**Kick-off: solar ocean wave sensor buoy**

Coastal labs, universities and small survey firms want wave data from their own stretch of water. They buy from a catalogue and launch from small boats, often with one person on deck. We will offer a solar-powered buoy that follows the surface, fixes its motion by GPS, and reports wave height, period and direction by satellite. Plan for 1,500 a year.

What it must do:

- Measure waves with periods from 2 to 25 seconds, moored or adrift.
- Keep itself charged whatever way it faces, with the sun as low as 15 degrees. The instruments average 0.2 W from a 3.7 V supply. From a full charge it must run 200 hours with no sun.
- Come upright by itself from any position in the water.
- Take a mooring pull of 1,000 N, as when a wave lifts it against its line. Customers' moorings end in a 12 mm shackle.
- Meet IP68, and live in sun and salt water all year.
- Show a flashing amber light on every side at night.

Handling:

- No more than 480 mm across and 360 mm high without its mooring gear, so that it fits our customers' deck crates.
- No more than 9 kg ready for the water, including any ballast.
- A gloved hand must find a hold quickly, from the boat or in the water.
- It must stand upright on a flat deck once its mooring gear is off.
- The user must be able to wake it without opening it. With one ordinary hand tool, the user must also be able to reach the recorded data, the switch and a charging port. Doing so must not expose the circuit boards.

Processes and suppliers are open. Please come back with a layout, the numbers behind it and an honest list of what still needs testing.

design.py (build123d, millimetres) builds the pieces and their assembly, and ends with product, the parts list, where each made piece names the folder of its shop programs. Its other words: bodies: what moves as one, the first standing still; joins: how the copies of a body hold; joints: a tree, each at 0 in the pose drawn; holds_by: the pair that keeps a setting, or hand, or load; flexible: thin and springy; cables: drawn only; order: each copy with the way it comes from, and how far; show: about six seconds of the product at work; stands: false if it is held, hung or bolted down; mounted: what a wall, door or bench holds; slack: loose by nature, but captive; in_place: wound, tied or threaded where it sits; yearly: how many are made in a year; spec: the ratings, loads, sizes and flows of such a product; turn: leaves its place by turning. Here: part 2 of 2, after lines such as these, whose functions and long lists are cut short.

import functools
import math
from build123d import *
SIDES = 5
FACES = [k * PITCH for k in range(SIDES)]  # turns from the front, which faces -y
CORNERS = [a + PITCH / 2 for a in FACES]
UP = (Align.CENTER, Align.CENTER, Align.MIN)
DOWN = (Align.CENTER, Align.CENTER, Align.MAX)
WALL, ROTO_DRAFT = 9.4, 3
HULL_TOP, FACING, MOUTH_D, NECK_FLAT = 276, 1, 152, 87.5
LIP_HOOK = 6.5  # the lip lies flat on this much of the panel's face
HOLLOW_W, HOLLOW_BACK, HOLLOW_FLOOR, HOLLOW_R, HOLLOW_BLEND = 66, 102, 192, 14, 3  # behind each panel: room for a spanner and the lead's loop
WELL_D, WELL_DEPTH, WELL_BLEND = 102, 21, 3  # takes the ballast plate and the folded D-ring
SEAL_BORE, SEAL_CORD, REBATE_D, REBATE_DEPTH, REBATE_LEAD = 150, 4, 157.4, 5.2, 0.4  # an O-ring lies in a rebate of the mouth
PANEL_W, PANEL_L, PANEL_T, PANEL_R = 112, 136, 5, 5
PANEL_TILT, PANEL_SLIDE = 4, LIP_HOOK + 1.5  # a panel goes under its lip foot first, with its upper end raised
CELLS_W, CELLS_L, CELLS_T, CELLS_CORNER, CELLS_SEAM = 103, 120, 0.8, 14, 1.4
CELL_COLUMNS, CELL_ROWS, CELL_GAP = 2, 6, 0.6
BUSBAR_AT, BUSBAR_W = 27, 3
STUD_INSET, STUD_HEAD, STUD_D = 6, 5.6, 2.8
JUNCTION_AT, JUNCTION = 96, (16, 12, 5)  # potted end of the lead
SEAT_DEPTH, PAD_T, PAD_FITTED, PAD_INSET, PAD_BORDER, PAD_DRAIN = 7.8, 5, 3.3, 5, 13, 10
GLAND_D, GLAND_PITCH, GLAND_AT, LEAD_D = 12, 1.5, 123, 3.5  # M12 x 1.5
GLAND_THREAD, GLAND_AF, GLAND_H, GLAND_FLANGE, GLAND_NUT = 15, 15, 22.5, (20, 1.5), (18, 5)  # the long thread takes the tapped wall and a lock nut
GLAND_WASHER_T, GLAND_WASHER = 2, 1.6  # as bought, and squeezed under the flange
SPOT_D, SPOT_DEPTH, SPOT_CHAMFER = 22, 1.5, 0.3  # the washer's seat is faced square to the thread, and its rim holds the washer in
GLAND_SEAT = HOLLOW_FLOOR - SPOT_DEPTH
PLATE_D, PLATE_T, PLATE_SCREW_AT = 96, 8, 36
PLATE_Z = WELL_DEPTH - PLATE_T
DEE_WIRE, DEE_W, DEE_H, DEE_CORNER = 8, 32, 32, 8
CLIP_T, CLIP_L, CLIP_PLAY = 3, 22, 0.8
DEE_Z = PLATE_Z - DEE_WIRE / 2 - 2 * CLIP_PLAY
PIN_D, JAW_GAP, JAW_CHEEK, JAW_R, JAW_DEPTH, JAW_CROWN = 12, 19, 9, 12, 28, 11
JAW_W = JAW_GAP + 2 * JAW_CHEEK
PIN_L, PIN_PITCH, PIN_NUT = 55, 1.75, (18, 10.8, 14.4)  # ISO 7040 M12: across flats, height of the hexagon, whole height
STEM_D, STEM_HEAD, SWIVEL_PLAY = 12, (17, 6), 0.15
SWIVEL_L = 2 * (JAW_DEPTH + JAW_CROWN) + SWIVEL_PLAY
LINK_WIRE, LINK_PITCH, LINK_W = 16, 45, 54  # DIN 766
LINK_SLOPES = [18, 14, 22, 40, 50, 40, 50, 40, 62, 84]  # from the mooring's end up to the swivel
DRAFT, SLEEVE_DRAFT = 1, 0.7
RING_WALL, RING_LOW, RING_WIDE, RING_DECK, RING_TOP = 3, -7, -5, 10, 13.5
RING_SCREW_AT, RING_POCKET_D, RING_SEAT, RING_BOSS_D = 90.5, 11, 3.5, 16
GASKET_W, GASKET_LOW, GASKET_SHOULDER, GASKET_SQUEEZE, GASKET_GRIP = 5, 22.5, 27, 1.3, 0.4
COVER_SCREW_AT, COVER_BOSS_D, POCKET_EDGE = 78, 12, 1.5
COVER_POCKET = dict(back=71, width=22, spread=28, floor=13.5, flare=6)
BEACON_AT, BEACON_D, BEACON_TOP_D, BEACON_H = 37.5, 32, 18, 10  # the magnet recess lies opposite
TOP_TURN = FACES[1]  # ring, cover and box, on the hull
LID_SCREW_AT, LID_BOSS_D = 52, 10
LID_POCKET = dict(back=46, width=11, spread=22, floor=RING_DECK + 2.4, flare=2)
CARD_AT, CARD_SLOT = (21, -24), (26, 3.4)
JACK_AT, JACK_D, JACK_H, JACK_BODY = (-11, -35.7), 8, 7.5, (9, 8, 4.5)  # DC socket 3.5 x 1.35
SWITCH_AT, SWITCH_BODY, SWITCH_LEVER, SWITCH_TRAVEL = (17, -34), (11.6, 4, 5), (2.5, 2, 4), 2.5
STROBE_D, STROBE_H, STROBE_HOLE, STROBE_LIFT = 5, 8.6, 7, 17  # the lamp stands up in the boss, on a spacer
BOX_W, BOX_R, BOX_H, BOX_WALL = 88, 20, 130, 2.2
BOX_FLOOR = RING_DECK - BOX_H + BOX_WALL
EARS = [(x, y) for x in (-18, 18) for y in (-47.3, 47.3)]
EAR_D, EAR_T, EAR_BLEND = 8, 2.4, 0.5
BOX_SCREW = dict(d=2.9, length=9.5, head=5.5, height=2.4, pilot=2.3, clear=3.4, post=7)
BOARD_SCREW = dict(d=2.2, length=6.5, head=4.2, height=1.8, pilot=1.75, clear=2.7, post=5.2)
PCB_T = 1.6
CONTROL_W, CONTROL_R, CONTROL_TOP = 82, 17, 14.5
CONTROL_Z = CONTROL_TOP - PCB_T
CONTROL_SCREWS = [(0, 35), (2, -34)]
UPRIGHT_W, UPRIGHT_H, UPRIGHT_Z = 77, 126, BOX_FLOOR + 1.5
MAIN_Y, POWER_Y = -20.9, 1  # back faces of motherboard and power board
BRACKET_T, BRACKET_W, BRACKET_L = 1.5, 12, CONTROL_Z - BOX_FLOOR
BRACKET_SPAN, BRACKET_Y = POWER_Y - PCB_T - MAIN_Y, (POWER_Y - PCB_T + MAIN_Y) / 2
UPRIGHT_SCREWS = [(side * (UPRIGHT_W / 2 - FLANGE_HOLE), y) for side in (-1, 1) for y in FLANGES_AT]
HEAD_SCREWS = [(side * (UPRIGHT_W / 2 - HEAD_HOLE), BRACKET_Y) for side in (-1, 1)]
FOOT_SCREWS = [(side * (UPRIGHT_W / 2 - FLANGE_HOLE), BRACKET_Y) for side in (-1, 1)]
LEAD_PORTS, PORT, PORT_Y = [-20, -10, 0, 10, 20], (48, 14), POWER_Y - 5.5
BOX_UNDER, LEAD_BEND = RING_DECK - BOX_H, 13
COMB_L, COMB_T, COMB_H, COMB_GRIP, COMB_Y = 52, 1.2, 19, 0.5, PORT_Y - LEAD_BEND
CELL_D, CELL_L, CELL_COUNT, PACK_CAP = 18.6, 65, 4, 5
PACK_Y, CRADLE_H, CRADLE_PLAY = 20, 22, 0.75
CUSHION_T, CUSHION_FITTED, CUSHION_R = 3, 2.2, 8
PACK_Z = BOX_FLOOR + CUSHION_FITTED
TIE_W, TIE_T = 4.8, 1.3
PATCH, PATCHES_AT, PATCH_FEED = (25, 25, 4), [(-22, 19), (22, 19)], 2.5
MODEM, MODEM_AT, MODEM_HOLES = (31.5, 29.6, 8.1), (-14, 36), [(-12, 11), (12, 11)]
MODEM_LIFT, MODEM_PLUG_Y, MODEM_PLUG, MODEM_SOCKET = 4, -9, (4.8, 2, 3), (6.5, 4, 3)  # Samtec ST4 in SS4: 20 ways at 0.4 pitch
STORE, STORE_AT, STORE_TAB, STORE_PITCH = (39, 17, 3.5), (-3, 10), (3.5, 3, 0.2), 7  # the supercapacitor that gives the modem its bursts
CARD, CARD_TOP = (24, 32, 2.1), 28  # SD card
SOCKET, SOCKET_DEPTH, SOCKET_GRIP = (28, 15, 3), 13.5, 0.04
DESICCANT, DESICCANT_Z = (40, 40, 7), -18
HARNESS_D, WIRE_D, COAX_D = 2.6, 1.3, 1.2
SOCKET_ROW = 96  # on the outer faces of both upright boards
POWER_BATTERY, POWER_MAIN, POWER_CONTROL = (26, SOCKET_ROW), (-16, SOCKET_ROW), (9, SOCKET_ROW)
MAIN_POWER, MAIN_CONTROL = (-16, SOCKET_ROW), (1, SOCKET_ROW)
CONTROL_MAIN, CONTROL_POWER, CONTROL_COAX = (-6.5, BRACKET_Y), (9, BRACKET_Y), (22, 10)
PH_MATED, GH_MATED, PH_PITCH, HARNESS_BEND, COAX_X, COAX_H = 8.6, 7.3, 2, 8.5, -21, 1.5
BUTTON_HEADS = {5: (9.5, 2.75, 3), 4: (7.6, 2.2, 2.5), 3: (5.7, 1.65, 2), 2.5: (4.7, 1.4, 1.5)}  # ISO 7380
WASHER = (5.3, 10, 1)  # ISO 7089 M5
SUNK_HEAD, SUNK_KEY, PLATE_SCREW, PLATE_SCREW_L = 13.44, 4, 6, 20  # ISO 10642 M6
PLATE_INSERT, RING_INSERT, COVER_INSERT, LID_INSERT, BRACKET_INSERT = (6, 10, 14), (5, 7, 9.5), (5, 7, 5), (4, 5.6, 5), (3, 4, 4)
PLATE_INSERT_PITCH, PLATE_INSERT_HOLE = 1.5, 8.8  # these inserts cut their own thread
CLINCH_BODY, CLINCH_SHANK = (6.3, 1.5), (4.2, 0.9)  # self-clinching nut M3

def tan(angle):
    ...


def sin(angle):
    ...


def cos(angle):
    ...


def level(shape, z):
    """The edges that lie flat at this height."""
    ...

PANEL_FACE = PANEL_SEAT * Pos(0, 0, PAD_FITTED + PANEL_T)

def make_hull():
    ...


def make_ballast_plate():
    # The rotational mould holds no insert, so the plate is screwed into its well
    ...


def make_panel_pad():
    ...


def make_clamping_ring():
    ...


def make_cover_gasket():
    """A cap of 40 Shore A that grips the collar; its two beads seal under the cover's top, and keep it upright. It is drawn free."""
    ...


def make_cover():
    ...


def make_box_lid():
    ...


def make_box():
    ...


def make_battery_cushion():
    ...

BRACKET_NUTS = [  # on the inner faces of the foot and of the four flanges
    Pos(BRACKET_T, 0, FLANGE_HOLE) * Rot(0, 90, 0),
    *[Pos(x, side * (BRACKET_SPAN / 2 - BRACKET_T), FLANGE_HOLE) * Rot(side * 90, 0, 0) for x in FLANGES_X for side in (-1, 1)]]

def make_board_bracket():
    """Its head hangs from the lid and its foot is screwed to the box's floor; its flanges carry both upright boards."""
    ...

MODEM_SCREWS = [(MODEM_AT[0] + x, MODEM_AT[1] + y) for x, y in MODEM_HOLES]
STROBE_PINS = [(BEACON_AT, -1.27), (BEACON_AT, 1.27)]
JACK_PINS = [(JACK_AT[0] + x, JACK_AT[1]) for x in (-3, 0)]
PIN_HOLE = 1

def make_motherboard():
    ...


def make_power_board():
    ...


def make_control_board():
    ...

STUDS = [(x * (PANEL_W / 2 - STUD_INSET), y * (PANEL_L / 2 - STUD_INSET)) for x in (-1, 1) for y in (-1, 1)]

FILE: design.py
def cell_field(grow=0):
    with BuildSketch() as field:
        Rectangle(CELLS_W + 2 * grow, CELLS_L + 2 * grow)
        chamfer(field.vertices(), CELLS_CORNER + grow * (1 - tan(45 / 2)))
    return field.sketch


def stud_body():
    """Cast into the panel: a head in its face and a collar in its back, where its thread is cut off."""
    with BuildPart() as stud:
        Cylinder(STUD_D / 2, PANEL_T, align=DOWN)
        with Locations((0, 0, 0), (0, 0, CELLS_T - PANEL_T)):
            Cylinder(STUD_HEAD / 2, CELLS_T, align=DOWN)
    return stud.part


def make_solar_panel():
    with BuildPart() as panel:
        with BuildSketch():
            RectangleRounded(PANEL_W, PANEL_L, PANEL_R)
        extrude(amount=-PANEL_T)
        fillet(level(panel, 0), 0.8)
        extrude(cell_field(), amount=-CELLS_T, mode=Mode.SUBTRACT)
        extrude(cell_field(CELLS_SEAM), amount=-CELLS_T / 2, mode=Mode.SUBTRACT)  # the seam round the cells
        with Locations(*STUDS):
            add(stud_body(), mode=Mode.SUBTRACT)
        with Locations((0, JUNCTION_AT - PANEL_L / 2, -PANEL_T)):
            Box(*JUNCTION, align=DOWN)
    return panel.part


def make_solar_cells():
    with BuildPart() as cells:
        extrude(cell_field(), amount=-CELLS_T)
        with BuildSketch():  # gaps between the twelve cells, and the ribbons that string them
            with GridLocations(CELLS_W / CELL_COLUMNS, 0, CELL_COLUMNS - 1, 1):
                Rectangle(CELL_GAP, CELLS_L)
            with GridLocations(0, CELLS_L / CELL_ROWS, 1, CELL_ROWS - 1):
                Rectangle(CELLS_W, CELL_GAP)
            with GridLocations(2 * BUSBAR_AT, 0, 2, 1):
                Rectangle(BUSBAR_W, CELLS_L)
        extrude(amount=-CELLS_T / 2, mode=Mode.SUBTRACT)
    return cells.part


def make_panel_stud():
    with BuildPart() as stud:
        add(stud_body())
        Box(3, 0.6, CELLS_T, mode=Mode.SUBTRACT)
        Box(0.6, 3, CELLS_T, mode=Mode.SUBTRACT)
    return stud.part


def make_gland():
    with BuildPart() as gland:
        with Locations((0, 0, -GLAND_THREAD)):
            Cylinder(GLAND_D / 2, GLAND_THREAD + GLAND_H - 7, align=UP)
        Cylinder(GLAND_FLANGE[0] / 2, GLAND_FLANGE[1], align=UP)
        for z, height in ((0, 4), (5, 8)):  # hexagons of the body and of the dome nut
            with BuildSketch(Plane.XY.offset(GLAND_FLANGE[1] + z)):
                RegularPolygon(GLAND_AF / 2, 6, major_radius=False)
            extrude(amount=height)
        with Locations((0, 0, GLAND_H - GLAND_WASHER)):
            Cylinder(GLAND_AF / 2 - 0.3, 7, align=DOWN)
        fillet(level(gland, GLAND_H - GLAND_WASHER), 4)
        Hole(LEAD_D / 2)
    return gland.part


def make_gland_nut():
    flats, height = GLAND_NUT
    with BuildPart() as nut:
        with BuildSketch():
            RegularPolygon(flats / 2, 6, major_radius=False)
        extrude(amount=height)
        Hole(GLAND_D / 2)
    return nut.part


def make_hull_gasket():
    with BuildPart() as o_ring:
        Torus((SEAL_BORE + SEAL_CORD) / 2, SEAL_CORD / 2)
    return o_ring.part


def washer(bore, outside, thickness):
    with BuildPart() as ring:
        Cylinder(outside / 2, thickness, align=UP)
        Hole(bore / 2)
    return ring.part


def make_gland_washer():
    return washer(GLAND_D, GLAND_FLANGE[0], GLAND_WASHER_T)


def make_washer():
    return washer(*WASHER)


def make_modem_spacer():
    return washer(2.7, 5, MODEM_LIFT)


def make_clinch_nut():
    with BuildPart() as nut:
        Cylinder(CLINCH_BODY[0] / 2, CLINCH_BODY[1], align=UP)
        Cylinder(CLINCH_SHANK[0] / 2, CLINCH_SHANK[1], align=DOWN)
        Hole(1.5)
    return nut.part


def insert(thread, outside, length):
    # A heat-set insert is drawn at the size of its hole; its knurls stand 0.4 over that and melt into the plastic
    with BuildPart() as bush:
        Cylinder(outside / 2, length, align=DOWN)
        Hole(thread / 2)
        chamfer(level(bush, -length).sort_by(SortBy.RADIUS)[-1], 0.4)
    return bush.part


def make_plate_insert():
    return insert(*PLATE_INSERT)


def make_ring_insert():
    return insert(*RING_INSERT)


def make_cover_insert():
    return insert(*COVER_INSERT)


def make_lid_insert():
    return insert(*LID_INSERT)


def make_bracket_insert():
    return insert(*BRACKET_INSERT)


def button_screw(d, length):
    head, height, key = BUTTON_HEADS[d]
    with BuildPart() as screw:
        with BuildSketch(Plane.XZ):
            with BuildLine():
                Polyline((0.2 * head, height), (0, height), (0, -length), (0.38 * d, -length), (d / 2, 0.12 * d - length), (d / 2, 0), (head / 2, 0), (head / 2, 0.15 * height))
                RadiusArc((head / 2, 0.15 * height), (0.2 * head, height), -0.55 * head)
            make_face()
        revolve(axis=Axis.Z)
        with BuildSketch(Plane.XY.offset(height)):
            RegularPolygon(key / 2, 6, major_radius=False)
        extrude(amount=-0.7 * height, mode=Mode.SUBTRACT)
    return screw.part


def make_ring_screw():
    return button_screw(5, 12)


def make_cover_screw():
    return button_screw(5, 10)


def make_lid_screw():
    return button_screw(4, 8)


def make_modem_screw():
    return button_screw(2.5, 10)


def make_bracket_screw():
    return button_screw(3, 6)


def make_head_screw():
    return button_screw(3, 8)


def make_plate_screw():
    with BuildPart() as screw:
        Cone(PLATE_SCREW / 2, SUNK_HEAD / 2, (SUNK_HEAD - PLATE_SCREW) / 2, align=DOWN)
        Cylinder(PLATE_SCREW / 2, PLATE_SCREW_L, align=DOWN)
        chamfer(level(screw, -PLATE_SCREW_L), 0.6)
        with BuildSketch():
            RegularPolygon(SUNK_KEY / 2, 6, major_radius=False)
        extrude(amount=-2.5, mode=Mode.SUBTRACT)
    return screw.part


def tapping_screw(size):
    r, length, head, height = size["d"] / 2, size["length"], size["head"], size["height"]
    with BuildPart() as screw:
        with BuildSketch(Plane.XZ):
            Polygon((0, -length), (0.2 * r, -length), (r, 1.6 * r - length), (r, 0), (head / 2, 0), (head / 2, 0.6 * height), (head / 3, height), (0, height), align=None)
        revolve(axis=Axis.Z)
        with Locations((0, 0, height)):
            Box(2 * r, 0.4 * r, height, mode=Mode.SUBTRACT)
            Box(0.4 * r, 2 * r, height, mode=Mode.SUBTRACT)
    return screw.part


def make_box_screw():
    return tapping_screw(BOX_SCREW)


def make_board_screw():
    return tapping_screw(BOARD_SCREW)


def bent_bar(outline, wire):
    with BuildPart() as bar:
        path = outline.wire()
        with BuildSketch(Plane(path @ 0, z_dir=path % 0)):
            Circle(wire / 2)
        sweep(path=path)
    return bar.part


def make_dee_ring():
    width, height = DEE_W + DEE_WIRE, DEE_H + DEE_WIRE
    with BuildSketch(Plane.YZ) as outline:
        Rectangle(width, height - width / 2, align=(Align.CENTER, Align.MAX))
        fillet(outline.vertices().group_by(Axis.Y)[-1], DEE_CORNER)
        with Locations((0, width / 2 - height)):
            Circle(width / 2)
            with Locations((0, height - width / 2)):
                Rectangle(width, width, align=(Align.CENTER, Align.MIN), mode=Mode.SUBTRACT)
    return bent_bar(outline.sketch, DEE_WIRE)


def make_dee_clip():
    inner = DEE_WIRE / 2 + CLIP_PLAY
    with BuildPart() as clip:
        with BuildSketch(Plane.XZ):
            for radius, mode in ((inner + CLIP_T, Mode.ADD), (inner, Mode.SUBTRACT)):
                with Locations((0, radius)):
                    SlotCenterToCenter(2 * radius, 2 * radius, rotation=90, mode=mode)
        extrude(amount=CLIP_L / 2, both=True)
        split(bisect_by=Plane.XY.offset(inner), keep=Keep.BOTTOM)
    return clip.part


def make_chain_link():
    with BuildSketch() as outline:
        SlotOverall(LINK_PITCH + LINK_WIRE, LINK_W - LINK_WIRE, rotation=90)
    return bent_bar(outline.sketch, LINK_WIRE)


def jaw():
    """A fork whose pin lies along x through the origin, and whose crown is above."""
    top = JAW_DEPTH + JAW_CROWN
    with BuildPart() as fork:
        with BuildSketch(Plane.XZ) as front:
            with Locations((0, top)):
                Rectangle(JAW_W, top + JAW_R, align=(Align.CENTER, Align.MAX))
            fillet(front.vertices().group_by(Axis.Y)[-1], JAW_CHEEK)
            with Locations((0, JAW_DEPTH)):
                Rectangle(JAW_GAP, top + JAW_R, align=(Align.CENTER, Align.MAX), mode=Mode.SUBTRACT)
        extrude(amount=JAW_R, both=True)
        with BuildSketch(Plane.YZ):
            with Locations((0, top / 2)):
                SlotCenterToCenter(top, 2 * JAW_R, rotation=90)
            Circle(PIN_D / 2, mode=Mode.SUBTRACT)
        extrude(amount=JAW_GAP, both=True, mode=Mode.INTERSECT)
    return fork.part


def make_swivel_stem_jaw():
    with BuildPart() as lower:
        add(jaw())
        with Locations((0, 0, JAW_DEPTH + JAW_CROWN)):
            Cylinder(STEM_D / 2, JAW_CROWN + 2 * SWIVEL_PLAY, align=UP)
            with Locations((0, 0, JAW_CROWN + 2 * SWIVEL_PLAY)):
                Cylinder(STEM_HEAD[0] / 2, STEM_HEAD[1], align=UP)
    return lower.part


def make_swivel_eye_jaw():
    with BuildPart() as upper:
        add(jaw())
        with Locations((0, 0, JAW_DEPTH)):
            Cylinder(STEM_D / 2 + SWIVEL_PLAY, JAW_CROWN, align=UP, mode=Mode.SUBTRACT)
    return upper.part


def make_shackle_pin():
    with BuildPart() as pin:
        Cylinder(PIN_D / 2, PIN_L, align=DOWN)
        Cylinder(0.75 * PIN_D, 5, align=UP)
        chamfer(level(pin, 5) + level(pin, -PIN_L), 1)
        with BuildSketch(Plane.XY.offset(5)):
            RegularPolygon(3, 6, major_radius=False)
        extrude(amount=-4, mode=Mode.SUBTRACT)
    return pin.part


def make_shackle_nut():
    flats, hexagon, height = PIN_NUT
    with BuildPart() as nut:
        Cylinder(flats / 2 - 0.6, height, align=UP)
        fillet(level(nut, height), 1.2)
        with BuildSketch():
            RegularPolygon(flats / 2, 6, major_radius=False)
        extrude(amount=hexagon)
        Hole(PIN_D / 2)
    return nut.part


def make_battery():
    with BuildPart() as pack:
        with GridLocations(CELL_D, 0, CELL_COUNT, 1):
            Cylinder(CELL_D / 2, CELL_L, align=UP)
        Box((CELL_COUNT - 1) * CELL_D, CELL_D / 3, CELL_L, align=UP)
        with BuildSketch(Plane.XY.offset(CELL_L)):  # protection board and thermistor
            SlotOverall(CELL_COUNT * CELL_D + 0.2, CELL_D)
        extrude(amount=PACK_CAP)
    return pack.part


def make_battery_tie():
    height = BOX_WALL + CUSHION_FITTED + CELL_L + PACK_CAP
    with BuildPart() as tie:
        with BuildSketch(Plane.YZ):
            with Locations((0, height / 2)):
                RectangleRounded(CELL_D + 2 * TIE_T, height + 2 * TIE_T, TIE_T)
                Rectangle(CELL_D, height, mode=Mode.SUBTRACT)
        extrude(amount=TIE_W / 2, both=True)
        with Locations((0, 0, height)):
            Box(TIE_W + 3, 8, 5.5, align=UP)
    return tie.part


def make_desiccant():
    with BuildPart() as bag:
        Box(*DESICCANT, align=UP)
        fillet(bag.edges(), 2.5)
    return bag.part


def make_patch_antenna():
    with BuildPart() as patch:
        with BuildSketch():
            RectangleRounded(PATCH[0], PATCH[1], 3)
        extrude(amount=PATCH[2])
        Box(PATCH[0] - 6, PATCH[1] - 6, PATCH[2] + 0.1, align=UP)
        with Locations((0, -PATCH_FEED)):
            Cylinder(0.4, PCB_T + 1, align=DOWN)
    return patch.part


def make_modem():
    with BuildPart() as modem:
        Box(*MODEM, align=UP)
        chamfer(modem.edges().filter_by(Axis.Z), 1)
        with Locations((0, MODEM_PLUG_Y)):
            Box(*MODEM_PLUG, align=DOWN)
        with Locations(*MODEM_HOLES):
            Cylinder(1.25, 6, align=UP, mode=Mode.SUBTRACT)
    return modem.part


def make_modem_socket():
    with BuildPart() as socket:
        Box(*MODEM_SOCKET, align=UP)
        with Locations((0, 0, MODEM_LIFT)):
            Box(*MODEM_PLUG, align=DOWN, mode=Mode.SUBTRACT)
    return socket.part


def make_supercapacitor():
    with BuildPart() as store:
        Box(*STORE, align=UP)
        fillet(level(store, STORE[2]), 1)
        with Locations(((STORE[0] + STORE_TAB[0]) / 2, 0)), GridLocations(0, STORE_PITCH, 1, 2):
            Box(*STORE_TAB, align=UP)
    return store.part


def make_card_socket():
    with BuildPart() as socket:
        Box(*SOCKET, align=(Align.CENTER, Align.MAX, Align.MIN))
        with Locations((0, 0, SOCKET[2] / 2)):
            Box(CARD[0], SOCKET_DEPTH, CARD[2] - SOCKET_GRIP, align=(Align.CENTER, Align.MAX, Align.CENTER), mode=Mode.SUBTRACT)
    return socket.part


def make_memory_card():
    with BuildPart() as card:
        Box(*CARD, align=(Align.CENTER, Align.MIN, Align.CENTER))
        chamfer(card.edges().filter_by(Axis.Z).group_by(Axis.Y)[0].sort_by(Axis.X)[0], 4)
    return card.part


def make_charging_jack():
    with BuildPart() as jack:
        Box(*JACK_BODY, align=UP)
        Cylinder(JACK_D / 2, JACK_H, align=UP)
        with BuildSketch(Plane.XY.offset(JACK_H)):
            Circle(1.9)
            Circle(0.65, mode=Mode.SUBTRACT)
        extrude(amount=1 - JACK_H, mode=Mode.SUBTRACT)
        with Locations(*[(x - JACK_AT[0], 0) for x, _ in JACK_PINS]):
            Cylinder(0.4, PCB_T + 1, align=DOWN)
    return jack.part


def make_strobe():
    """The hollow cone in its tip throws the light out sideways, all round."""
    with BuildPart() as lamp:
        Cylinder(STROBE_D / 2, STROBE_H, align=UP)
        Cylinder(STROBE_D / 2 + 0.4, 1, align=UP)
        with Locations((0, 0, STROBE_H)):
            Cone(0, STROBE_D / 2 - 0.3, STROBE_D / 2 - 0.3, align=DOWN, mode=Mode.SUBTRACT)
        with Locations(*[(0, y) for _, y in STROBE_PINS]):
            Box(0.5, 0.5, STROBE_LIFT + PCB_T + 1, align=DOWN)
    return lamp.part


def make_strobe_spacer():
    with BuildPart() as spacer:
        Cylinder(STROBE_D / 2, STROBE_LIFT, align=UP)
        with Locations(*[(0, y) for _, y in STROBE_PINS]):
            Hole(PIN_HOLE / 2)
    return spacer.part


def make_switch_body():
    with BuildPart() as body:
        Box(*SWITCH_BODY, align=UP)
        with Locations((0, 0, SWITCH_BODY[2])):
            Box(SWITCH_LEVER[0] + SWITCH_TRAVEL + 0.2, SWITCH_LEVER[1] + 0.2, 2, mode=Mode.SUBTRACT)
        with GridLocations(SWITCH_TRAVEL, 0, 3, 1):
            Box(0.6, 0.4, 3.2, align=DOWN)
    return body.part


def make_switch_lever():
    with BuildPart() as lever:
        with Locations((0, 0, SWITCH_BODY[2] - 0.95)):
            Box(SWITCH_LEVER[0], SWITCH_LEVER[1], SWITCH_LEVER[2] + 0.95, align=UP)
    return lever.part


def chain_places():
    """Each link's place, and the points about which neighbours turn; the last is the swivel's lower pin."""
    spans = [LINK_PITCH + (-LINK_WIRE if k % 2 else LINK_WIRE) for k in range(len(LINK_SLOPES))]
    spans[-1] += (LINK_WIRE - PIN_D) / 2
    ways = [Vector(0, -cos(slope), sin(slope)) for slope in LINK_SLOPES]
    points = [Vector(0, sum(span * -way.Y for span, way in zip(spans, ways)), LINK_WIRE / 2)]
    links = []
    for k, (span, way, slope) in enumerate(zip(spans, ways, LINK_SLOPES)):
        middle = points[-1] + way * (LINK_PITCH + (-LINK_WIRE if k % 2 else LINK_WIRE)) / 2
        links.append(Pos(middle) * Rot(-slope, 0, 0) * Rot(0, 90 * (k % 2), 0))
        points.append(points[-1] + way * span)
    return links, points


LINKS, CHAIN_POINTS = chain_places()
LOWER_PIN = Pos(CHAIN_POINTS[-1])
UPPER_PIN = LOWER_PIN * Pos(0, 0, SWIVEL_L)
DEE = UPPER_PIN * Pos(0, 0, DEE_H + DEE_WIRE / 2 - PIN_D / 2)
HULL = DEE * Pos(0, 0, -DEE_Z)
TOP = HULL * Pos(0, 0, HULL_TOP) * Rot(0, 0, TOP_TURN)
FLIP = Rot(180, 0, 0)
ACROSS = Pos(JAW_W / 2, 0, 0) * Rot(0, 90, 0)
PANELS = [HULL * Rot(0, 0, a) * PANEL_FACE * Pos(0, PANEL_L / 2) for a in FACES]
GLANDS = [HULL * Rot(0, 0, a) * Pos(0, -GLAND_AT, GLAND_SEAT) for a in FACES]
PLATE_SCREWS = [HULL * Rot(0, 0, a) * Pos(0, -PLATE_SCREW_AT, PLATE_Z) * FLIP for a in FACES]
RING_SCREWS = [TOP * Rot(0, 0, a) * Pos(0, -RING_SCREW_AT) for a in CORNERS]
COVER_SCREWS = [TOP * Rot(0, 0, a) * Pos(0, -COVER_SCREW_AT) for a in FACES]
LID_SCREWS = [TOP * Pos(x, 0) for x in (-LID_SCREW_AT, LID_SCREW_AT)]
MAIN = TOP * Pos(0, MAIN_Y, UPRIGHT_Z) * Rot(90, 0, 0)
POWER = TOP * Pos(0, POWER_Y, UPRIGHT_Z) * Rot(90, 0, 0)
CONTROL = TOP * Pos(0, 0, CONTROL_TOP)
BRACKETS = [TOP * Pos(0, BRACKET_Y, BOX_FLOOR) * Rot(0, 0, a) * Pos(UPRIGHT_W / 2, 0) * Rot(0, -90, 0) for a in (180, 0)]
BRACKET_SCREWS = [*[MAIN * Pos(*xy, PCB_T) for xy in UPRIGHT_SCREWS], *[POWER * Pos(xy) * FLIP for xy in UPRIGHT_SCREWS], *[TOP * Pos(*xy, BOX_UNDER) * FLIP for xy in FOOT_SCREWS]]
CARD_END = CARD_TOP - CARD[1] - UPRIGHT_Z
BOX_BACK = TOP * Pos(0, BOX_W / 2 - BOX_WALL, RING_DECK) * Rot(90 - DRAFT, 0, 0)

if __name__ == "__main__":
    link, pin, flat_washer, patch = make_chain_link(), make_shackle_pin(), make_washer(), make_patch_antenna()
    panel, cells, stud, pad = make_solar_panel(), make_solar_cells(), make_panel_stud(), make_panel_pad()
    gland, gland_washer, gland_nut, shackle_nut = make_gland(), make_gland_washer(), make_gland_nut(), make_shackle_nut()
    plate_insert, ring_insert, cover_insert, lid_insert = make_plate_insert(), make_ring_insert(), make_cover_insert(), make_lid_insert()
    plate_screw, ring_screw, cover_screw, lid_screw = make_plate_screw(), make_ring_screw(), make_cover_screw(), make_lid_screw()
    box_screw, board_screw, modem_screw, modem_spacer = make_box_screw(), make_board_screw(), make_modem_screw(), make_modem_spacer()
    bracket, clinch_nut, bracket_insert = make_board_bracket(), make_clinch_nut(), make_bracket_insert()
    bracket_screw, head_screw = make_bracket_screw(), make_head_screw()
    assembly = Compound(children=[
        HULL * make_hull(),  # Hull-1
        *[at * Pos(0, 0, -PLATE_T) * plate_insert for at in PLATE_SCREWS],  # Plate insert

        *[at * ring_insert for at in RING_SCREWS],  # Ring insert
        HULL * Pos(0, 0, PLATE_Z) * make_ballast_plate(),  # Ballast plate-1
        *[at * plate_screw for at in PLATE_SCREWS],  # Plate screw
        DEE * Pos(0, 0, CLIP_PLAY) * make_dee_clip(),  # D-ring clip-1
        DEE * make_dee_ring(),  # D-ring-1
        UPPER_PIN * FLIP * make_swivel_eye_jaw(),  # Swivel upper jaw-1
        LOWER_PIN * make_swivel_stem_jaw(),  # Swivel lower jaw-1
        *[at * ACROSS * pin for at in (LOWER_PIN, UPPER_PIN)],  # Shackle pin
        *[at * ACROSS * Pos(0, 0, -JAW_W) * FLIP * shackle_nut for at in (LOWER_PIN, UPPER_PIN)],  # Shackle nut
        *[at * link for at in LINKS[::2]],  # Flat chain link
        *[at * link for at in LINKS[1::2]],  # Upright chain link
        *[at * gland_washer for at in GLANDS],  # Gland washer
        *[at * Pos(0, 0, GLAND_WASHER) * gland for at in GLANDS],  # Cable gland
        *[at * Pos(0, 0, SPOT_DEPTH - WALL) * FLIP * gland_nut for at in GLANDS],  # Gland lock nut
        *[at * Pos(0, 0, -PANEL_T - PAD_T) * pad for at in PANELS],  # Panel pad
        *[at * panel for at in PANELS],  # Solar panel
        *[at * cells for at in PANELS],  # Solar cells
        *[at * Pos(xy) * stud for at in PANELS for xy in STUDS],  # Panel stud
        TOP * Pos(0, 0, SEAL_CORD / 2 - REBATE_DEPTH) * make_hull_gasket(),  # Hull gasket-1
        TOP * make_clamping_ring(),  # Clamping ring-1
        *[at * Pos(0, 0, RING_DECK) * cover_insert for at in COVER_SCREWS],  # Cover insert
        *[at * Pos(0, 0, RING_DECK) * lid_insert for at in LID_SCREWS],  # Lid insert
        *[at * Pos(0, 0, RING_SEAT) * flat_washer for at in RING_SCREWS],  # Washer
        *[at * Pos(0, 0, RING_SEAT + WASHER[2]) * ring_screw for at in RING_SCREWS],  # Ring screw
        TOP * make_box(),  # Electronics box-1
        TOP * Pos(0, PACK_Y, BOX_FLOOR) * make_battery_cushion(),  # Battery cushion-1
        TOP * Pos(0, PACK_Y, PACK_Z) * make_battery(),  # Battery-1
        TOP * Pos(0, PACK_Y, BOX_UNDER) * make_battery_tie(),  # Battery tie-1
        BOX_BACK * Pos(0, DESICCANT_Z - RING_DECK) * make_desiccant(),  # Desiccant-1
        POWER * make_power_board(),  # Power board-1
        MAIN * make_motherboard(),  # Motherboard-1
        *[at * bracket for at in BRACKETS],  # Board bracket
        *[at * seat * clinch_nut for at in BRACKETS for seat in BRACKET_NUTS],  # Clinch nut
        *[at * bracket_screw for at in BRACKET_SCREWS],  # Bracket screw
        *[TOP * Pos(*xy, CONTROL_Z - BRACKET_T) * FLIP * head_screw for xy in HEAD_SCREWS],  # Head screw
        *[CONTROL * Pos(xy) * FLIP * bracket_insert for xy in HEAD_SCREWS],  # Bracket insert
        MAIN * Pos(*STORE_AT, PCB_T) * make_supercapacitor(),  # Supercapacitor-1
        MAIN * Pos(*MODEM_AT, PCB_T) * Pos(0, MODEM_PLUG_Y) * make_modem_socket(),  # Modem socket-1
        *[MAIN * Pos(*xy, PCB_T) * modem_spacer for xy in MODEM_SCREWS],  # Modem spacer
        MAIN * Pos(*MODEM_AT, PCB_T + MODEM_LIFT) * make_modem(),  # Satellite modem-1
        *[MAIN * Pos(xy) * FLIP * modem_screw for xy in MODEM_SCREWS],  # Modem screw
        MAIN * Pos(CARD_AT[0], CARD_END + SOCKET_DEPTH, PCB_T) * make_card_socket(),  # Card socket-1
        MAIN * Pos(CARD_AT[0], CARD_END, PCB_T + SOCKET[2] / 2) * make_memory_card(),  # Memory card-1
        TOP * Pos(0, 0, CONTROL_Z) * make_control_board(),  # Control board-1
        CONTROL * Pos(PATCHES_AT[0]) * patch,  # GPS antenna-1
        CONTROL * Pos(PATCHES_AT[1]) * patch,  # Satellite antenna-1
        CONTROL * Pos(JACK_AT) * make_charging_jack(),  # Charging jack-1
        CONTROL * Pos(BEACON_AT, 0) * make_strobe_spacer(),  # Strobe spacer-1
        CONTROL * Pos(BEACON_AT, 0, STROBE_LIFT) * make_strobe(),  # Strobe LED-1
        CONTROL * Pos(SWITCH_AT) * make_switch_body(),  # Power switch-1
        CONTROL * Pos(SWITCH_AT) * Pos(SWITCH_TRAVEL / 2, 0) * make_switch_lever(),  # Switch lever-1
        *[TOP * Pos(*xy, CONTROL_Z) * FLIP * board_screw for xy in CONTROL_SCREWS],  # Board screw
        TOP * make_box_lid(),  # Box lid-1
        *[TOP * Pos(*xy, RING_DECK - EAR_T) * FLIP * box_screw for xy in EARS],  # Box screw
        *[at * Pos(0, 0, LID_POCKET["floor"]) * lid_screw for at in LID_SCREWS],  # Lid screw
        TOP * Pos(0, 0, GASKET_LOW) * make_cover_gasket(),  # Cover gasket-1
        TOP * make_cover(),  # Cover-1
        *[at * Pos(0, 0, COVER_POCKET["floor"]) * flat_washer for at in COVER_SCREWS],  # Washer
        *[at * Pos(0, 0, COVER_POCKET["floor"] + WASHER[2]) * cover_screw for at in COVER_SCREWS],  # Cover screw
    ])


def point(place, x=0, y=0, z=0):
    return [round(v, 3) for v in (place * Pos(x, y, z)).position]


def way(place, x, y, z):
    return [round(b - a, 3) for a, b in zip(point(place), point(place, x, y, z))]


def copies(name, count, first=1):
    return [f"{name}-{k}" for k in range(first, first + count)]


def cable(d, finish, *stations):
    """Each station is a place, a point in it and the cable's heading there."""
    return {"d": d, "finish": finish, "through": [["hull", point(place, *at), way(place, *heading)] for place, at, heading in stations]}


def through_cut_out(board, socket, mated, side):
    """The stations from a plug on a board's outer face (side 1: its front), in a loop, up to the cut-out and in through it."""
    x, y = socket
    h = side * mated + PCB_T * (side > 0)
    return [(board, (x, y, h), (0, 0, side)),
            (board, (x, y + HARNESS_BEND, h + side * HARNESS_BEND), (0, 1, 0)),
            (board, (x, y + 2 * HARNESS_BEND, h), (0, 0, -side))]


def backward(stations):
    return [(place, at, tuple(-v for v in heading)) for place, at, heading in stations[::-1]]


def control_plug(socket):
    return TOP, (*socket, CONTROL_Z - GH_MATED), (0, 0, 1)


def panel_lead(k):
    """A loop behind the panel lets it stand 100 off while the gland is tightened. Inside, the lead hangs slack, passes the comb and rises to its socket."""
    x = LEAD_PORTS[(1, 2, 4, 3, 0)[k]]
    dip = 117 + 5 * k  # slack enough to lift the box out and unplug it
    side, behind = HOLLOW_W / 2 - 6, GLAND_AT - HOLLOW_BACK - 6
    return cable(LEAD_D, "black rubber",
                 (PANELS[k], (-JUNCTION[0] / 2, JUNCTION_AT - PANEL_L / 2, -PANEL_T - JUNCTION[2] / 2), (-1, 0, 0)),
                 (GLANDS[k], (-side, behind - 2, 25), (0, 0, -1)),
                 (GLANDS[k], (-8, behind, 5), (1, 0, 0)),
                 (GLANDS[k], (10, behind, 5), (1, 0, 0)),
                 (GLANDS[k], (side, behind - 4, GLAND_H), (0, -0.2, 1)),
                 (GLANDS[k], (side / 2, 4, GLAND_H + LEAD_BEND), (-1, -0.4, 0)),
                 (GLANDS[k], (0, 0, GLAND_H), (0, 0, -1)),
                 (GLANDS[k], (0, 0, -42), (0, 0, -1)),
                 (GLANDS[k], (0, 58, -dip), (0, 1, 0)),
                 (TOP, (x, COMB_Y - LEAD_BEND, BOX_UNDER - 2 * LEAD_BEND), (0, 0, 1)),
                 (TOP, (x, COMB_Y, BOX_UNDER - LEAD_BEND), (0, 1, 0)),
                 (TOP, (x, PORT_Y, BOX_UNDER), (0, 0, 1)),
                 (POWER, (x, 4, POWER_Y - PORT_Y), (0, 1, 0)))


def battery_wire(pin, colour):
    """170 long, folded above the pack: it is plugged in while the box is still off the boards."""
    x, y, top = POWER_BATTERY[0], PACK_Y + 6 + pin * PH_PITCH, PACK_Z + CELL_L + PACK_CAP
    return cable(WIRE_D, f"{colour} rubber",
                 (TOP, (-x, y - 3, top), (0, 0, 1)),
                 (TOP, (-x, y, top + 34), (0, 0, 1)),
                 (TOP, (-14, y, top + 46), (1, 0, 0)),
                 (TOP, (-2, y, top + 34), (0, 0, -1)),
                 (TOP, (-2, y, top + 18), (0, 0, -1)),
                 (TOP, (10, y, top + 6), (1, 0, 0)),
                 (TOP, (x + pin * PH_PITCH, y - 3, top + 17), (0, -0.3, 1)),
                 (POWER, (x + pin * PH_PITCH, SOCKET_ROW, -PH_MATED), (0, 0, 1)))


def threads(d, pitch, start, end, male=False):
    return {"male": male, "d": d, "pitch": pitch, "from": list(start), "to": list(end)}


def stainless(name, **more):
    return {"bought": name, "material": "stainless steel 316", "finish": "stainless steel", **more}


def bought_insert(size, pitch):
    thread, outside, length = size
    return stainless(f"knurled heat-set insert M{thread} x {length} for a hole of {outside}, stainless", threads=[threads(thread, pitch, (0, 0, 0), (0, 0, -length))])


def put(names, heading=(0, 0, 1), travel=30, place=TOP):
    return {"put": names, "from": way(place, *heading), "travel": travel}


PANEL_NAME = "solar panel 6 V 2 W, 136 x 112 x 5, urethane-coated, with potted lead, crimped contacts, and corner studs cut flush"
GLAND_NAME = "dome-top gland M12 x 1.5 with a flange of 20 and a long thread, for a 3.5 mm lead, nylon, IP68"
CHAIN_NAME = "ballast chain DIN 766 16 x 45, ten links, stainless 316"
SWIVEL_NAME = "swivel shackle, jaw and jaw, 12 mm, stainless 316"
SWITCH_NAME = "miniature slide switch, one changeover, 30 V 0.2 A, with detent"
UNDER, FRONT, BACK = (0, 0, -1), (0, -1, 0), (0, 1, 0)
WORLD = Location()
CHAIN = [f"{('Flat', 'Upright')[k % 2]} chain link-{k // 2 + 1}" for k in range(len(LINKS))]

product = {
    "name": "Solar wave-measuring buoy",
    "yearly": 1500,
    "pieces": {
        "Hull": {"folder": "hull", "material": "HDPE", "finish": "#f7d000 plastic",
                 "threads": [threads(GLAND_D, GLAND_PITCH, point(Rot(0, 0, a), 0, -GLAND_AT, GLAND_SEAT), point(Rot(0, 0, a), 0, -GLAND_AT, HOLLOW_FLOOR - WALL)) for a in FACES]},
        "Ballast plate": {"folder": "ballast_plate", "material": "stainless steel 316", "finish": "stainless steel"},
        "Panel pad": {"folder": "panel_pad", "material": "foam", "finish": "black foam"},
        "Hull gasket": {"bought": f"ORING {SEAL_BORE}x{SEAL_CORD}, silicone, 50 Shore A", "material": "silicone", "finish": "#b8323c rubber"},
        "Clamping ring": {"folder": "clamping_ring", "material": "ASA", "finish": "#1c1f26 plastic"},
        "Cover gasket": {"folder": "cover_gasket", "material": "silicone", "finish": "#b8323c rubber"},
        "Cover": {"folder": "cover", "material": "PC", "finish": "clear"},
        "Electronics box": {"folder": "electronics_box", "material": "ASA", "finish": "#4a5570 plastic"},
        "Box lid": {"folder": "box_lid", "material": "ASA", "finish": "#4a5570 plastic"},
        "Battery cushion": {"folder": "battery_cushion", "material": "foam", "finish": "black foam"},
        "Board bracket": {"folder": "board_bracket", "material": "aluminium 5052-H32", "finish": "aluminium"},
        "Power board": {"folder": "power_board", "material": "FR4", "finish": "green"},
        "Motherboard": {"folder": "motherboard", "material": "FR4", "finish": "green"},
        "Control board": {"folder": "control_board", "material": "FR4", "finish": "green"},
        "Solar panel": {"bought": PANEL_NAME, "material": "PC", "finish": "#14171f plastic", "grams": 80},
        "Solar cells": {"bought": PANEL_NAME, "material": "glass", "finish": "#141f3d paint", "grams": 15},
        "Panel stud": stainless(PANEL_NAME),
        "Cable gland": {"bought": GLAND_NAME, "material": "PA6", "finish": "light grey plastic", "grams": 4, "threads": [threads(GLAND_D, GLAND_PITCH, (0, 0, 0), (0, 0, -GLAND_THREAD), True)]},
        "Gland lock nut": {"bought": "lock nut M12 x 1.5 for cable glands, hexagon 18, 5 thick, nylon", "material": "PA6", "finish": "light grey plastic", "grams": 1,
                           "threads": [threads(GLAND_D, GLAND_PITCH, (0, 0, 0), (0, 0, GLAND_NUT[1]))]},
        "Gland washer": {"bought": "sealing washer 12 x 20 x 2, EPDM, 70 Shore A", "material": "rubber EPDM", "finish": "black rubber"},
        "D-ring": stainless("welded D-ring 8 x 32 x 32, stainless 316"),
        "D-ring clip": stainless("weld-on clip for an 8 mm D-ring, stainless 316"),
        "Swivel upper jaw": stainless(SWIVEL_NAME, threads=[threads(PIN_D, PIN_PITCH, (-JAW_GAP / 2, 0, 0), (-JAW_W / 2, 0, 0))]),
        "Swivel lower jaw": stainless(SWIVEL_NAME, threads=[threads(PIN_D, PIN_PITCH, (-JAW_GAP / 2, 0, 0), (-JAW_W / 2, 0, 0))]),
        "Shackle pin": stainless("shackle pin M12 x 55 with hexagon socket, stainless 316", threads=[threads(PIN_D, PIN_PITCH, (0, 0, JAW_CHEEK - JAW_W), (0, 0, -PIN_L), True)]),
        "Shackle nut": stainless("ISO7040 M12"),
        "Flat chain link": stainless(CHAIN_NAME),
        "Upright chain link": stainless(CHAIN_NAME),
        "Plate insert": stainless("self-tapping threaded insert M6 x 14, outside M10 x 1.5, stainless 316", threads=[
            threads(PLATE_INSERT[0], 1, (0, 0, 0), (0, 0, -PLATE_INSERT[2])), threads(PLATE_INSERT[1], -PLATE_INSERT_PITCH, (0, 0, 0), (0, 0, -PLATE_INSERT[2]), True)]),
        "Ring insert": bought_insert(RING_INSERT, 0.8),
        "Cover insert": bought_insert(COVER_INSERT, 0.8),
        "Lid insert": bought_insert(LID_INSERT, 0.7),
        "Bracket insert": {"bought": "INSERT M3x4", "material": "brass", "finish": "brass"},
        "Clinch nut": stainless("CLINCH M3"),
        "Bracket screw": stainless("ISO7380 M3x6 with nylon patch"),
        "Head screw": stainless("ISO7380 M3x8 with nylon patch"),
        "Plate screw": stainless("ISO10642 M6x20 with nylon patch"),
        "Ring screw": stainless("ISO7380 M5x12 with nylon patch"),
        "Cover screw": stainless("ISO7380 M5x10 with nylon patch"),
        "Washer": stainless("ISO7089 M5"),
        "Lid screw": stainless("ISO7380 M4x8 with nylon patch"),
        "Modem screw": stainless("ISO7380 M2.5x10 with nylon patch"),
        "Box screw": stainless("TAPPING 2.9x9.5"),
        "Board screw": stainless("TAPPING 2.2x6.5"),
        "Battery": {"bought": "lithium-ion pack 3.7 V 14000 mAh, four 18650 cells of 3500 mAh in parallel, with protection board, 10k thermistor and keyed plug", "material": "PVC", "finish": "#2f6fd0 plastic", "grams": 205},
        "Battery tie": {"bought": "cable tie 4.8 x 250, nylon, 220 N", "material": "PA6", "finish": "white plastic", "flexible": True},
        "Desiccant": {"bought": "self-adhesive silica gel pack, 10 g", "material": "fabric", "finish": "white plastic", "grams": 11},
        "GPS antenna": {"bought": "ceramic patch antenna 25 x 25 x 4, 1575 MHz, pin feed", "material": "ceramic", "finish": "#d8c9a8 paint", "grams": 9},
        "Satellite antenna": {"bought": "ceramic patch antenna 25 x 25 x 4, 1621 MHz, pin feed", "material": "ceramic", "finish": "#d8c9a8 paint", "grams": 9},
        "Satellite modem": {"bought": "Iridium short-burst data modem, 5 V, 31.5 x 29.6 x 8.1", "material": "aluminium 6061-T6", "finish": "aluminium", "grams": 11.4,
                            "threads": [threads(2.5, 0.45, (*xy, 0), (*xy, 6)) for xy in MODEM_HOLES]},
        "Modem socket": {"bought": "board-to-board socket Samtec SS4-10-3.00, 20 ways at 0.4 pitch, surface mount", "material": "PA6", "finish": "black plastic", "grams": 0.1},
        "Modem spacer": {"bought": "aluminium round spacer M2.5 x 4, plain, outside 5", "material": "aluminium 6061-T6", "finish": "aluminium"},
        "Supercapacitor": {"bought": "prismatic supercapacitor 0.9 F 5.5 V, 50 milliohm, 39 x 17 x 3.5, self-adhesive", "material": "aluminium 1050-H14", "finish": "aluminium", "grams": 2.5},
        "Card socket": {"bought": "SD card socket, short, surface mount, with spring contacts", "material": "PA6", "finish": "stainless steel", "grams": 1.5},
        "Memory card": {"bought": "SD memory card, 16 GB", "material": "ABS", "finish": "#2244aa plastic", "grams": 2},
        "Charging jack": {"bought": "DC socket 3.5 x 1.35, upright, for boards, 12 V 2 A", "material": "PA6", "finish": "black plastic", "grams": 1},
        "Strobe LED": {"bought": "side-emitting LED 5 mm, amber, 100 mA, with inverted cone", "material": "acrylic", "finish": "#ffb020 plastic", "grams": 0.3},
        "Strobe spacer": {"bought": "spacer for a 5 mm lamp, 17 long, nylon", "material": "PA6", "finish": "white plastic"},
        "Power switch": {"bought": SWITCH_NAME, "material": "zinc steel", "finish": "zinc steel", "grams": 0.5},
        "Switch lever": {"bought": SWITCH_NAME, "material": "acetal (POM)", "finish": "black plastic", "grams": 0.04},
    },
    "stands": False,  # afloat; ashore, with the chain off and the D-ring folded, it stands on its flat bottom
    "mounted": [CHAIN[0]],
    "bodies": {
        **{f"link {k}": [copy] for k, copy in enumerate(CHAIN, 1)},
        "swivel stem": ["Swivel lower jaw-1", "Shackle pin-1", "Shackle nut-1"],
        "swivel eye": ["Swivel upper jaw-1", "Shackle pin-2", "Shackle nut-2"],
        "D-ring": ["D-ring-1"],
        "hull": [
            "Hull-1", "Ballast plate-1", "D-ring clip-1", "Hull gasket-1", "Clamping ring-1", "Cover gasket-1", "Cover-1",
            "Electronics box-1", "Box lid-1", "Battery cushion-1", "Battery-1", "Battery tie-1", "Desiccant-1",
            "Power board-1", "Motherboard-1", "Control board-1", "Satellite modem-1", "Modem socket-1", "Supercapacitor-1", "Card socket-1", "Memory card-1",
            "GPS antenna-1", "Satellite antenna-1", "Charging jack-1", "Strobe LED-1", "Strobe spacer-1", "Power switch-1",
            *[copy for name in ("Plate insert", "Plate screw", "Ring insert", "Ring screw", "Cover insert", "Cover screw", "Gland washer", "Cable gland", "Gland lock nut", "Panel pad", "Solar panel", "Solar cells") for copy in copies(name, SIDES)],
            *copies("Panel stud", 4 * SIDES), *copies("Washer", 2 * SIDES), *copies("Box screw", 4), *copies("Clinch nut", 10), *copies("Bracket screw", 10),
            *[copy for name in ("Lid insert", "Lid screw", "Modem screw", "Modem spacer", "Board screw", "Board bracket", "Bracket insert", "Head screw") for copy in copies(name, 2)]],
        "switch lever": ["Switch lever-1"],
    },
    "joins": [
        ["D-ring clip-1", "Ballast plate-1", "weld"],  # TIG fillets along both legs
        *[[copy, "Hull-1", "press"] for copy in copies("Ring insert", SIDES)],  # knurled inserts are melted in, not pressed cold
        *[[copy, "Box lid-1", "press"] for copy in copies("Bracket insert", 2)],
        *[[copy, f"Board bracket-{k + 1}", "press"] for k in range(2) for copy in copies("Clinch nut", 5, 5 * k + 1)],
        *[[copy, "Clamping ring-1", "press"] for copy in copies("Cover insert", SIDES) + copies("Lid insert", 2)],
        *[[f"Solar cells-{k}", f"Solar panel-{k}", "glue"] for k in range(1, SIDES + 1)],  # bedded in the panel's urethane, as bought
        *[[f"Panel pad-{k}", f"Solar panel-{k}", "glue"] for k in range(1, SIDES + 1)],  # self-adhesive
        ["Battery cushion-1", "Electronics box-1", "glue"],  # self-adhesive
        ["Desiccant-1", "Electronics box-1", "glue"],
        ["Battery tie-1", "Battery-1", "tie"],  # through two slots in the box's floor
        *[[f"{name}-1", "Motherboard-1", "solder"] for name in ("Card socket", "Modem socket", "Supercapacitor")],
        ["Memory card-1", "Card socket-1", "press"],  # the socket's contact springs hold it, and it pulls out by hand
        *[[f"{name}-1", "Control board-1", "solder"] for name in ("GPS antenna", "Satellite antenna", "Charging jack", "Strobe LED", "Power switch")],
    ],
    "joints": [
        *[{"name": f"chain {k}", "type": "hinge", "on": f"link {k}", "moves": f"link {k + 1}", "at": point(Pos(CHAIN_POINTS[k])), "axis": [-1, 0, 0], "slack": True, "holds_by": "load"}
          for k in range(1, len(LINKS))],
        {"name": "swing", "type": "hinge", "on": f"link {len(LINKS)}", "moves": "swivel stem", "at": point(LOWER_PIN), "axis": [1, 0, 0], "slack": True, "holds_by": "load"},
        {"name": "yaw", "type": "hinge", "on": "swivel stem", "moves": "swivel eye", "at": point(LOWER_PIN, 0, 0, SWIVEL_L / 2), "axis": [0, 0, 1], "holds_by": "load"},
        {"name": "pitch", "type": "hinge", "on": "swivel eye", "moves": "D-ring", "at": point(UPPER_PIN), "axis": [1, 0, 0], "slack": True, "holds_by": "load"},
        {"name": "roll", "type": "hinge", "on": "D-ring", "moves": "hull", "at": point(DEE), "axis": [0, 1, 0], "slack": True, "holds_by": "load"},
        {"name": "power", "type": "slide", "on": "hull", "moves": "switch lever", "at": point(CONTROL, *SWITCH_AT, SWITCH_BODY[2]), "axis": way(TOP, 1, 0, 0), "range": [-SWITCH_TRAVEL, 0]},
    ],
    # Rails. SOLAR: five panels, 6 V 0.33 A each, or the jack, 5 V, through blocking diodes into the charger (power board), which gives the cells 0.6 A until they are full: 26 hours from flat.
    # OUT: 4.4 V from the charger, ahead of the power switch, 2 mA for the charge lamp.
    # BATTERY: 3.7 V 14 Ah, 2 A fuse, thermistor on the charger. SYSTEM: 3.3 to 4.4 V from the charger's power path, 0.05 A on average and 0.8 A at most,
    # through a MOSFET that the power switch turns on; a supervisor turns it off under 3.3 V and on again at 3.6 V.
    # 3V3: 0.3 A from the motherboard's regulator, for processor, inertial unit, card, GPS receiver and Hall sensor.
    # 5V: boosted and limited to 0.35 A, into a supercapacitor that gives the modem its 1.5 A for 8 ms in 90, with 0.1 V of droop.
    # Panel leads end on the power board's five sockets; the battery's three wires end on a sixth; three harnesses join the boards; a coax joins modem and antenna.
    "cables": [
        *[panel_lead(k) for k in range(SIDES)],
        *[battery_wire(pin, colour) for pin, colour in ((1, "red"), (0, "black"), (-1, "yellow"))],  # plus, minus, thermistor
        cable(HARNESS_D, "red rubber", *through_cut_out(POWER, POWER_MAIN, PH_MATED, -1), *backward(through_cut_out(MAIN, MAIN_POWER, PH_MATED, 1))),
        cable(HARNESS_D, "white rubber", *through_cut_out(POWER, POWER_CONTROL, GH_MATED, -1),
              (TOP, (POWER_CONTROL[0], BRACKET_Y + HARNESS_BEND, CONTROL_Z - GH_MATED - HARNESS_BEND), (0, -1, 0)), control_plug(CONTROL_POWER)),
        cable(HARNESS_D, "white rubber", *through_cut_out(MAIN, MAIN_CONTROL, GH_MATED, 1),
              (TOP, (MAIN_CONTROL[0] - 2, BRACKET_Y - HARNESS_BEND, CONTROL_Z - GH_MATED - HARNESS_BEND), (-0.4, 1, 0)), control_plug(CONTROL_MAIN)),
        cable(COAX_D, "black rubber",  # up the motherboard, through both cut-outs, and in a loop of slack to its socket
              (MAIN, (COAX_X, MODEM_AT[1] + MODEM[1] / 2, PCB_T + MODEM_LIFT + 6), (0, 1, 0)),
              (MAIN, (COAX_X - 3, SOCKET_ROW, PCB_T + MODEM_LIFT + 6), (0, 1, 0)),
              (TOP, (COAX_X, MAIN_Y - PCB_T, 2), (0, 1, 0)),
              (TOP, (COAX_X, POWER_Y + 10, 2), (0, 1, 0)),
              (TOP, (COAX_X + 11, POWER_Y + 21, 5), (1, 0, 0)),
              (TOP, (CONTROL_COAX[0] - 8, CONTROL_COAX[1], CONTROL_Z - COAX_H), (1, 0, 0)),
              (TOP, (*CONTROL_COAX, CONTROL_Z - COAX_H), (1, 0, 0))),
    ],
    "order": [
        {"put": ["Hull-1"]},
        put(copies("Ring insert", SIDES), travel=12),
        put(copies("Plate insert", SIDES), UNDER, 40),
        {"group": "ballast", "steps": [{"put": ["Ballast plate-1"]}, put(["D-ring-1"], UNDER, 15), put(["D-ring clip-1"], UNDER, 14)]},
        put(["@ballast"], UNDER, 30),
        put(copies("Plate screw", SIDES), UNDER, 35),
        put(copies("Gland washer", SIDES), travel=80),
        put(copies("Cable gland", SIDES), travel=100),
        *[{"put": [f"Gland lock nut-{k}"], "path": [[0, 0, -10], way(at, 0, 90, 0), [0, 0, 130]]} for k, at in enumerate(GLANDS, 1)],  # through the hull's mouth
        # Each lead's crimped contacts pass its gland and click into their housing; the gland is tightened, and the panel's foot is slid under its lip before it is laid down.
        *[step for k, at in enumerate(PANELS, 1) for step in (
            {"group": f"panel {k}", "steps": [{"put": [f"Solar panel-{k}", f"Solar cells-{k}", *copies("Panel stud", 4, 4 * k - 3)]}, put([f"Panel pad-{k}"], UNDER, 12, at)]},
            {"put": [f"@panel {k}"], "turn": {"at": point(at, 0, LIP_HOOK - PANEL_L / 2), "axis": way(at, 1, 0, 0), "angle": PANEL_TILT},
             "path": [way(at * Rot(PANEL_TILT, 0, 0), 0, PANEL_SLIDE, 0), [0, 0, 120]]})],
        put(["Hull gasket-1"]),
        {"group": "ring", "steps": [{"put": ["Clamping ring-1"]}, put(copies("Cover insert", SIDES) + copies("Lid insert", 2))]},
        put(["@ring"]),
        put(copies("Washer", SIDES)),
        put(copies("Ring screw", SIDES)),
        {"group": "motherboard", "steps": [
            {"put": ["Motherboard-1"]},
            put(["Card socket-1", "Modem socket-1", "Supercapacitor-1", *copies("Modem spacer", 2)], FRONT, 10),
            put(["Satellite modem-1"], FRONT, 10),
            put(copies("Modem screw", 2), BACK, 15)]},
        {"group": "control", "steps": [
            {"put": ["Control board-1"]},
            put(["GPS antenna-1", "Satellite antenna-1", "Charging jack-1", "Strobe spacer-1"], travel=10),
            put(["Strobe LED-1"]),
            put(["Power switch-1", "Switch lever-1"], travel=10)]},
        *[{"group": f"bracket {k + 1}", "steps": [
            {"put": [f"Board bracket-{k + 1}"]},
            *[put([f"Clinch nut-{5 * k + n}"], travel=4, place=at * seat) for n, seat in enumerate(BRACKET_NUTS, 1)]]} for k, at in enumerate(BRACKETS)],
        {"group": "battery", "steps": [
            {"put": ["Electronics box-1"]},
            put(["Battery cushion-1"], travel=BOX_H),
            put(["Battery-1"], travel=BOX_H),
            {"put": ["Battery tie-1"], "in_place": "tied"},
            {"put": ["Desiccant-1"], "path": [way(TOP, 0, -5, 0), way(TOP, 0, 0, 60)]}]},
        # The boards are hung from the lid and wired in the open; the box goes over them last.
        {"group": "box", "steps": [
            {"put": ["Box lid-1"]},
            put(copies("Bracket insert", 2), UNDER, 12),
            put(["@control"], UNDER, 40),
            put(copies("Board screw", 2), UNDER),
            put(["@bracket 1"], UNDER),
            put(["@bracket 2"], UNDER),
            put(copies("Head screw", 2), UNDER, 15),
            put(["@motherboard"], FRONT, 50),
            put(copies("Bracket screw", 4), FRONT, 15),
            put(["Power board-1"], (0, cos(45), -sin(45)), 70),  # from behind and below, past the coax socket
            put(copies("Bracket screw", 4, 5), BACK, 15),
            put(["@battery"], UNDER, BOX_H + 10),
            put(copies("Box screw", 4) + copies("Bracket screw", 2, 9), UNDER, 15)]},
        put(["@box"], travel=BOX_H + 50),
        put(copies("Lid screw", 2)),
        put(["Memory card-1"], travel=40),
        put(["Cover gasket-1"]),
        put(["Cover-1"]),
        put(copies("Washer", SIDES, SIDES + 1)),
        put(copies("Cover screw", SIDES), travel=40),
        put(["Swivel upper jaw-1", "Swivel lower jaw-1"], UNDER, 40),
        put(["Shackle pin-2"], (1, 0, 0), 60, WORLD),
        put(CHAIN, UNDER, 40),
        put(["Shackle pin-1"], (1, 0, 0), 60, WORLD),
        put(copies("Shackle nut", 2), (-1, 0, 0), 25, WORLD),
    ],
    "show": [
        {"light": True, "seconds": 0.4},
        {"move": {"chain 2": 22, "chain 4": -10, "swing": 12, "yaw": 25, "pitch": -12, "roll": 10}, "seconds": 1.3},
        {"move": {"chain 2": -20, "chain 4": 18, "swing": -2, "yaw": 80, "pitch": 14, "roll": -12}, "seconds": 1.6},
        {"move": {"chain 2": 20, "chain 4": -20, "swing": 5, "yaw": 30, "pitch": -18, "roll": -10}, "seconds": 1.6},
        {"move": {"chain 2": 0, "chain 4": 0, "swing": 0, "yaw": 0, "pitch": 0, "roll": 0}, "seconds": 1.3},
    ],
    "spec": {
        "size": [420, None, None],
        "grams": 8900,  # 5.7 kg, and 3.2 kg of chain and shackle
        "volts": 3.7, "watts": 0.2, "ip": 68, "run_hours": 200,
        "loads": [{"on": "Hull-1", "newtons": 1000, "way": [0, 0, 1], "at": point(HULL, 0, 0, WELL_DEPTH)}],  # a wave lifts the buoy against its mooring
    },
}
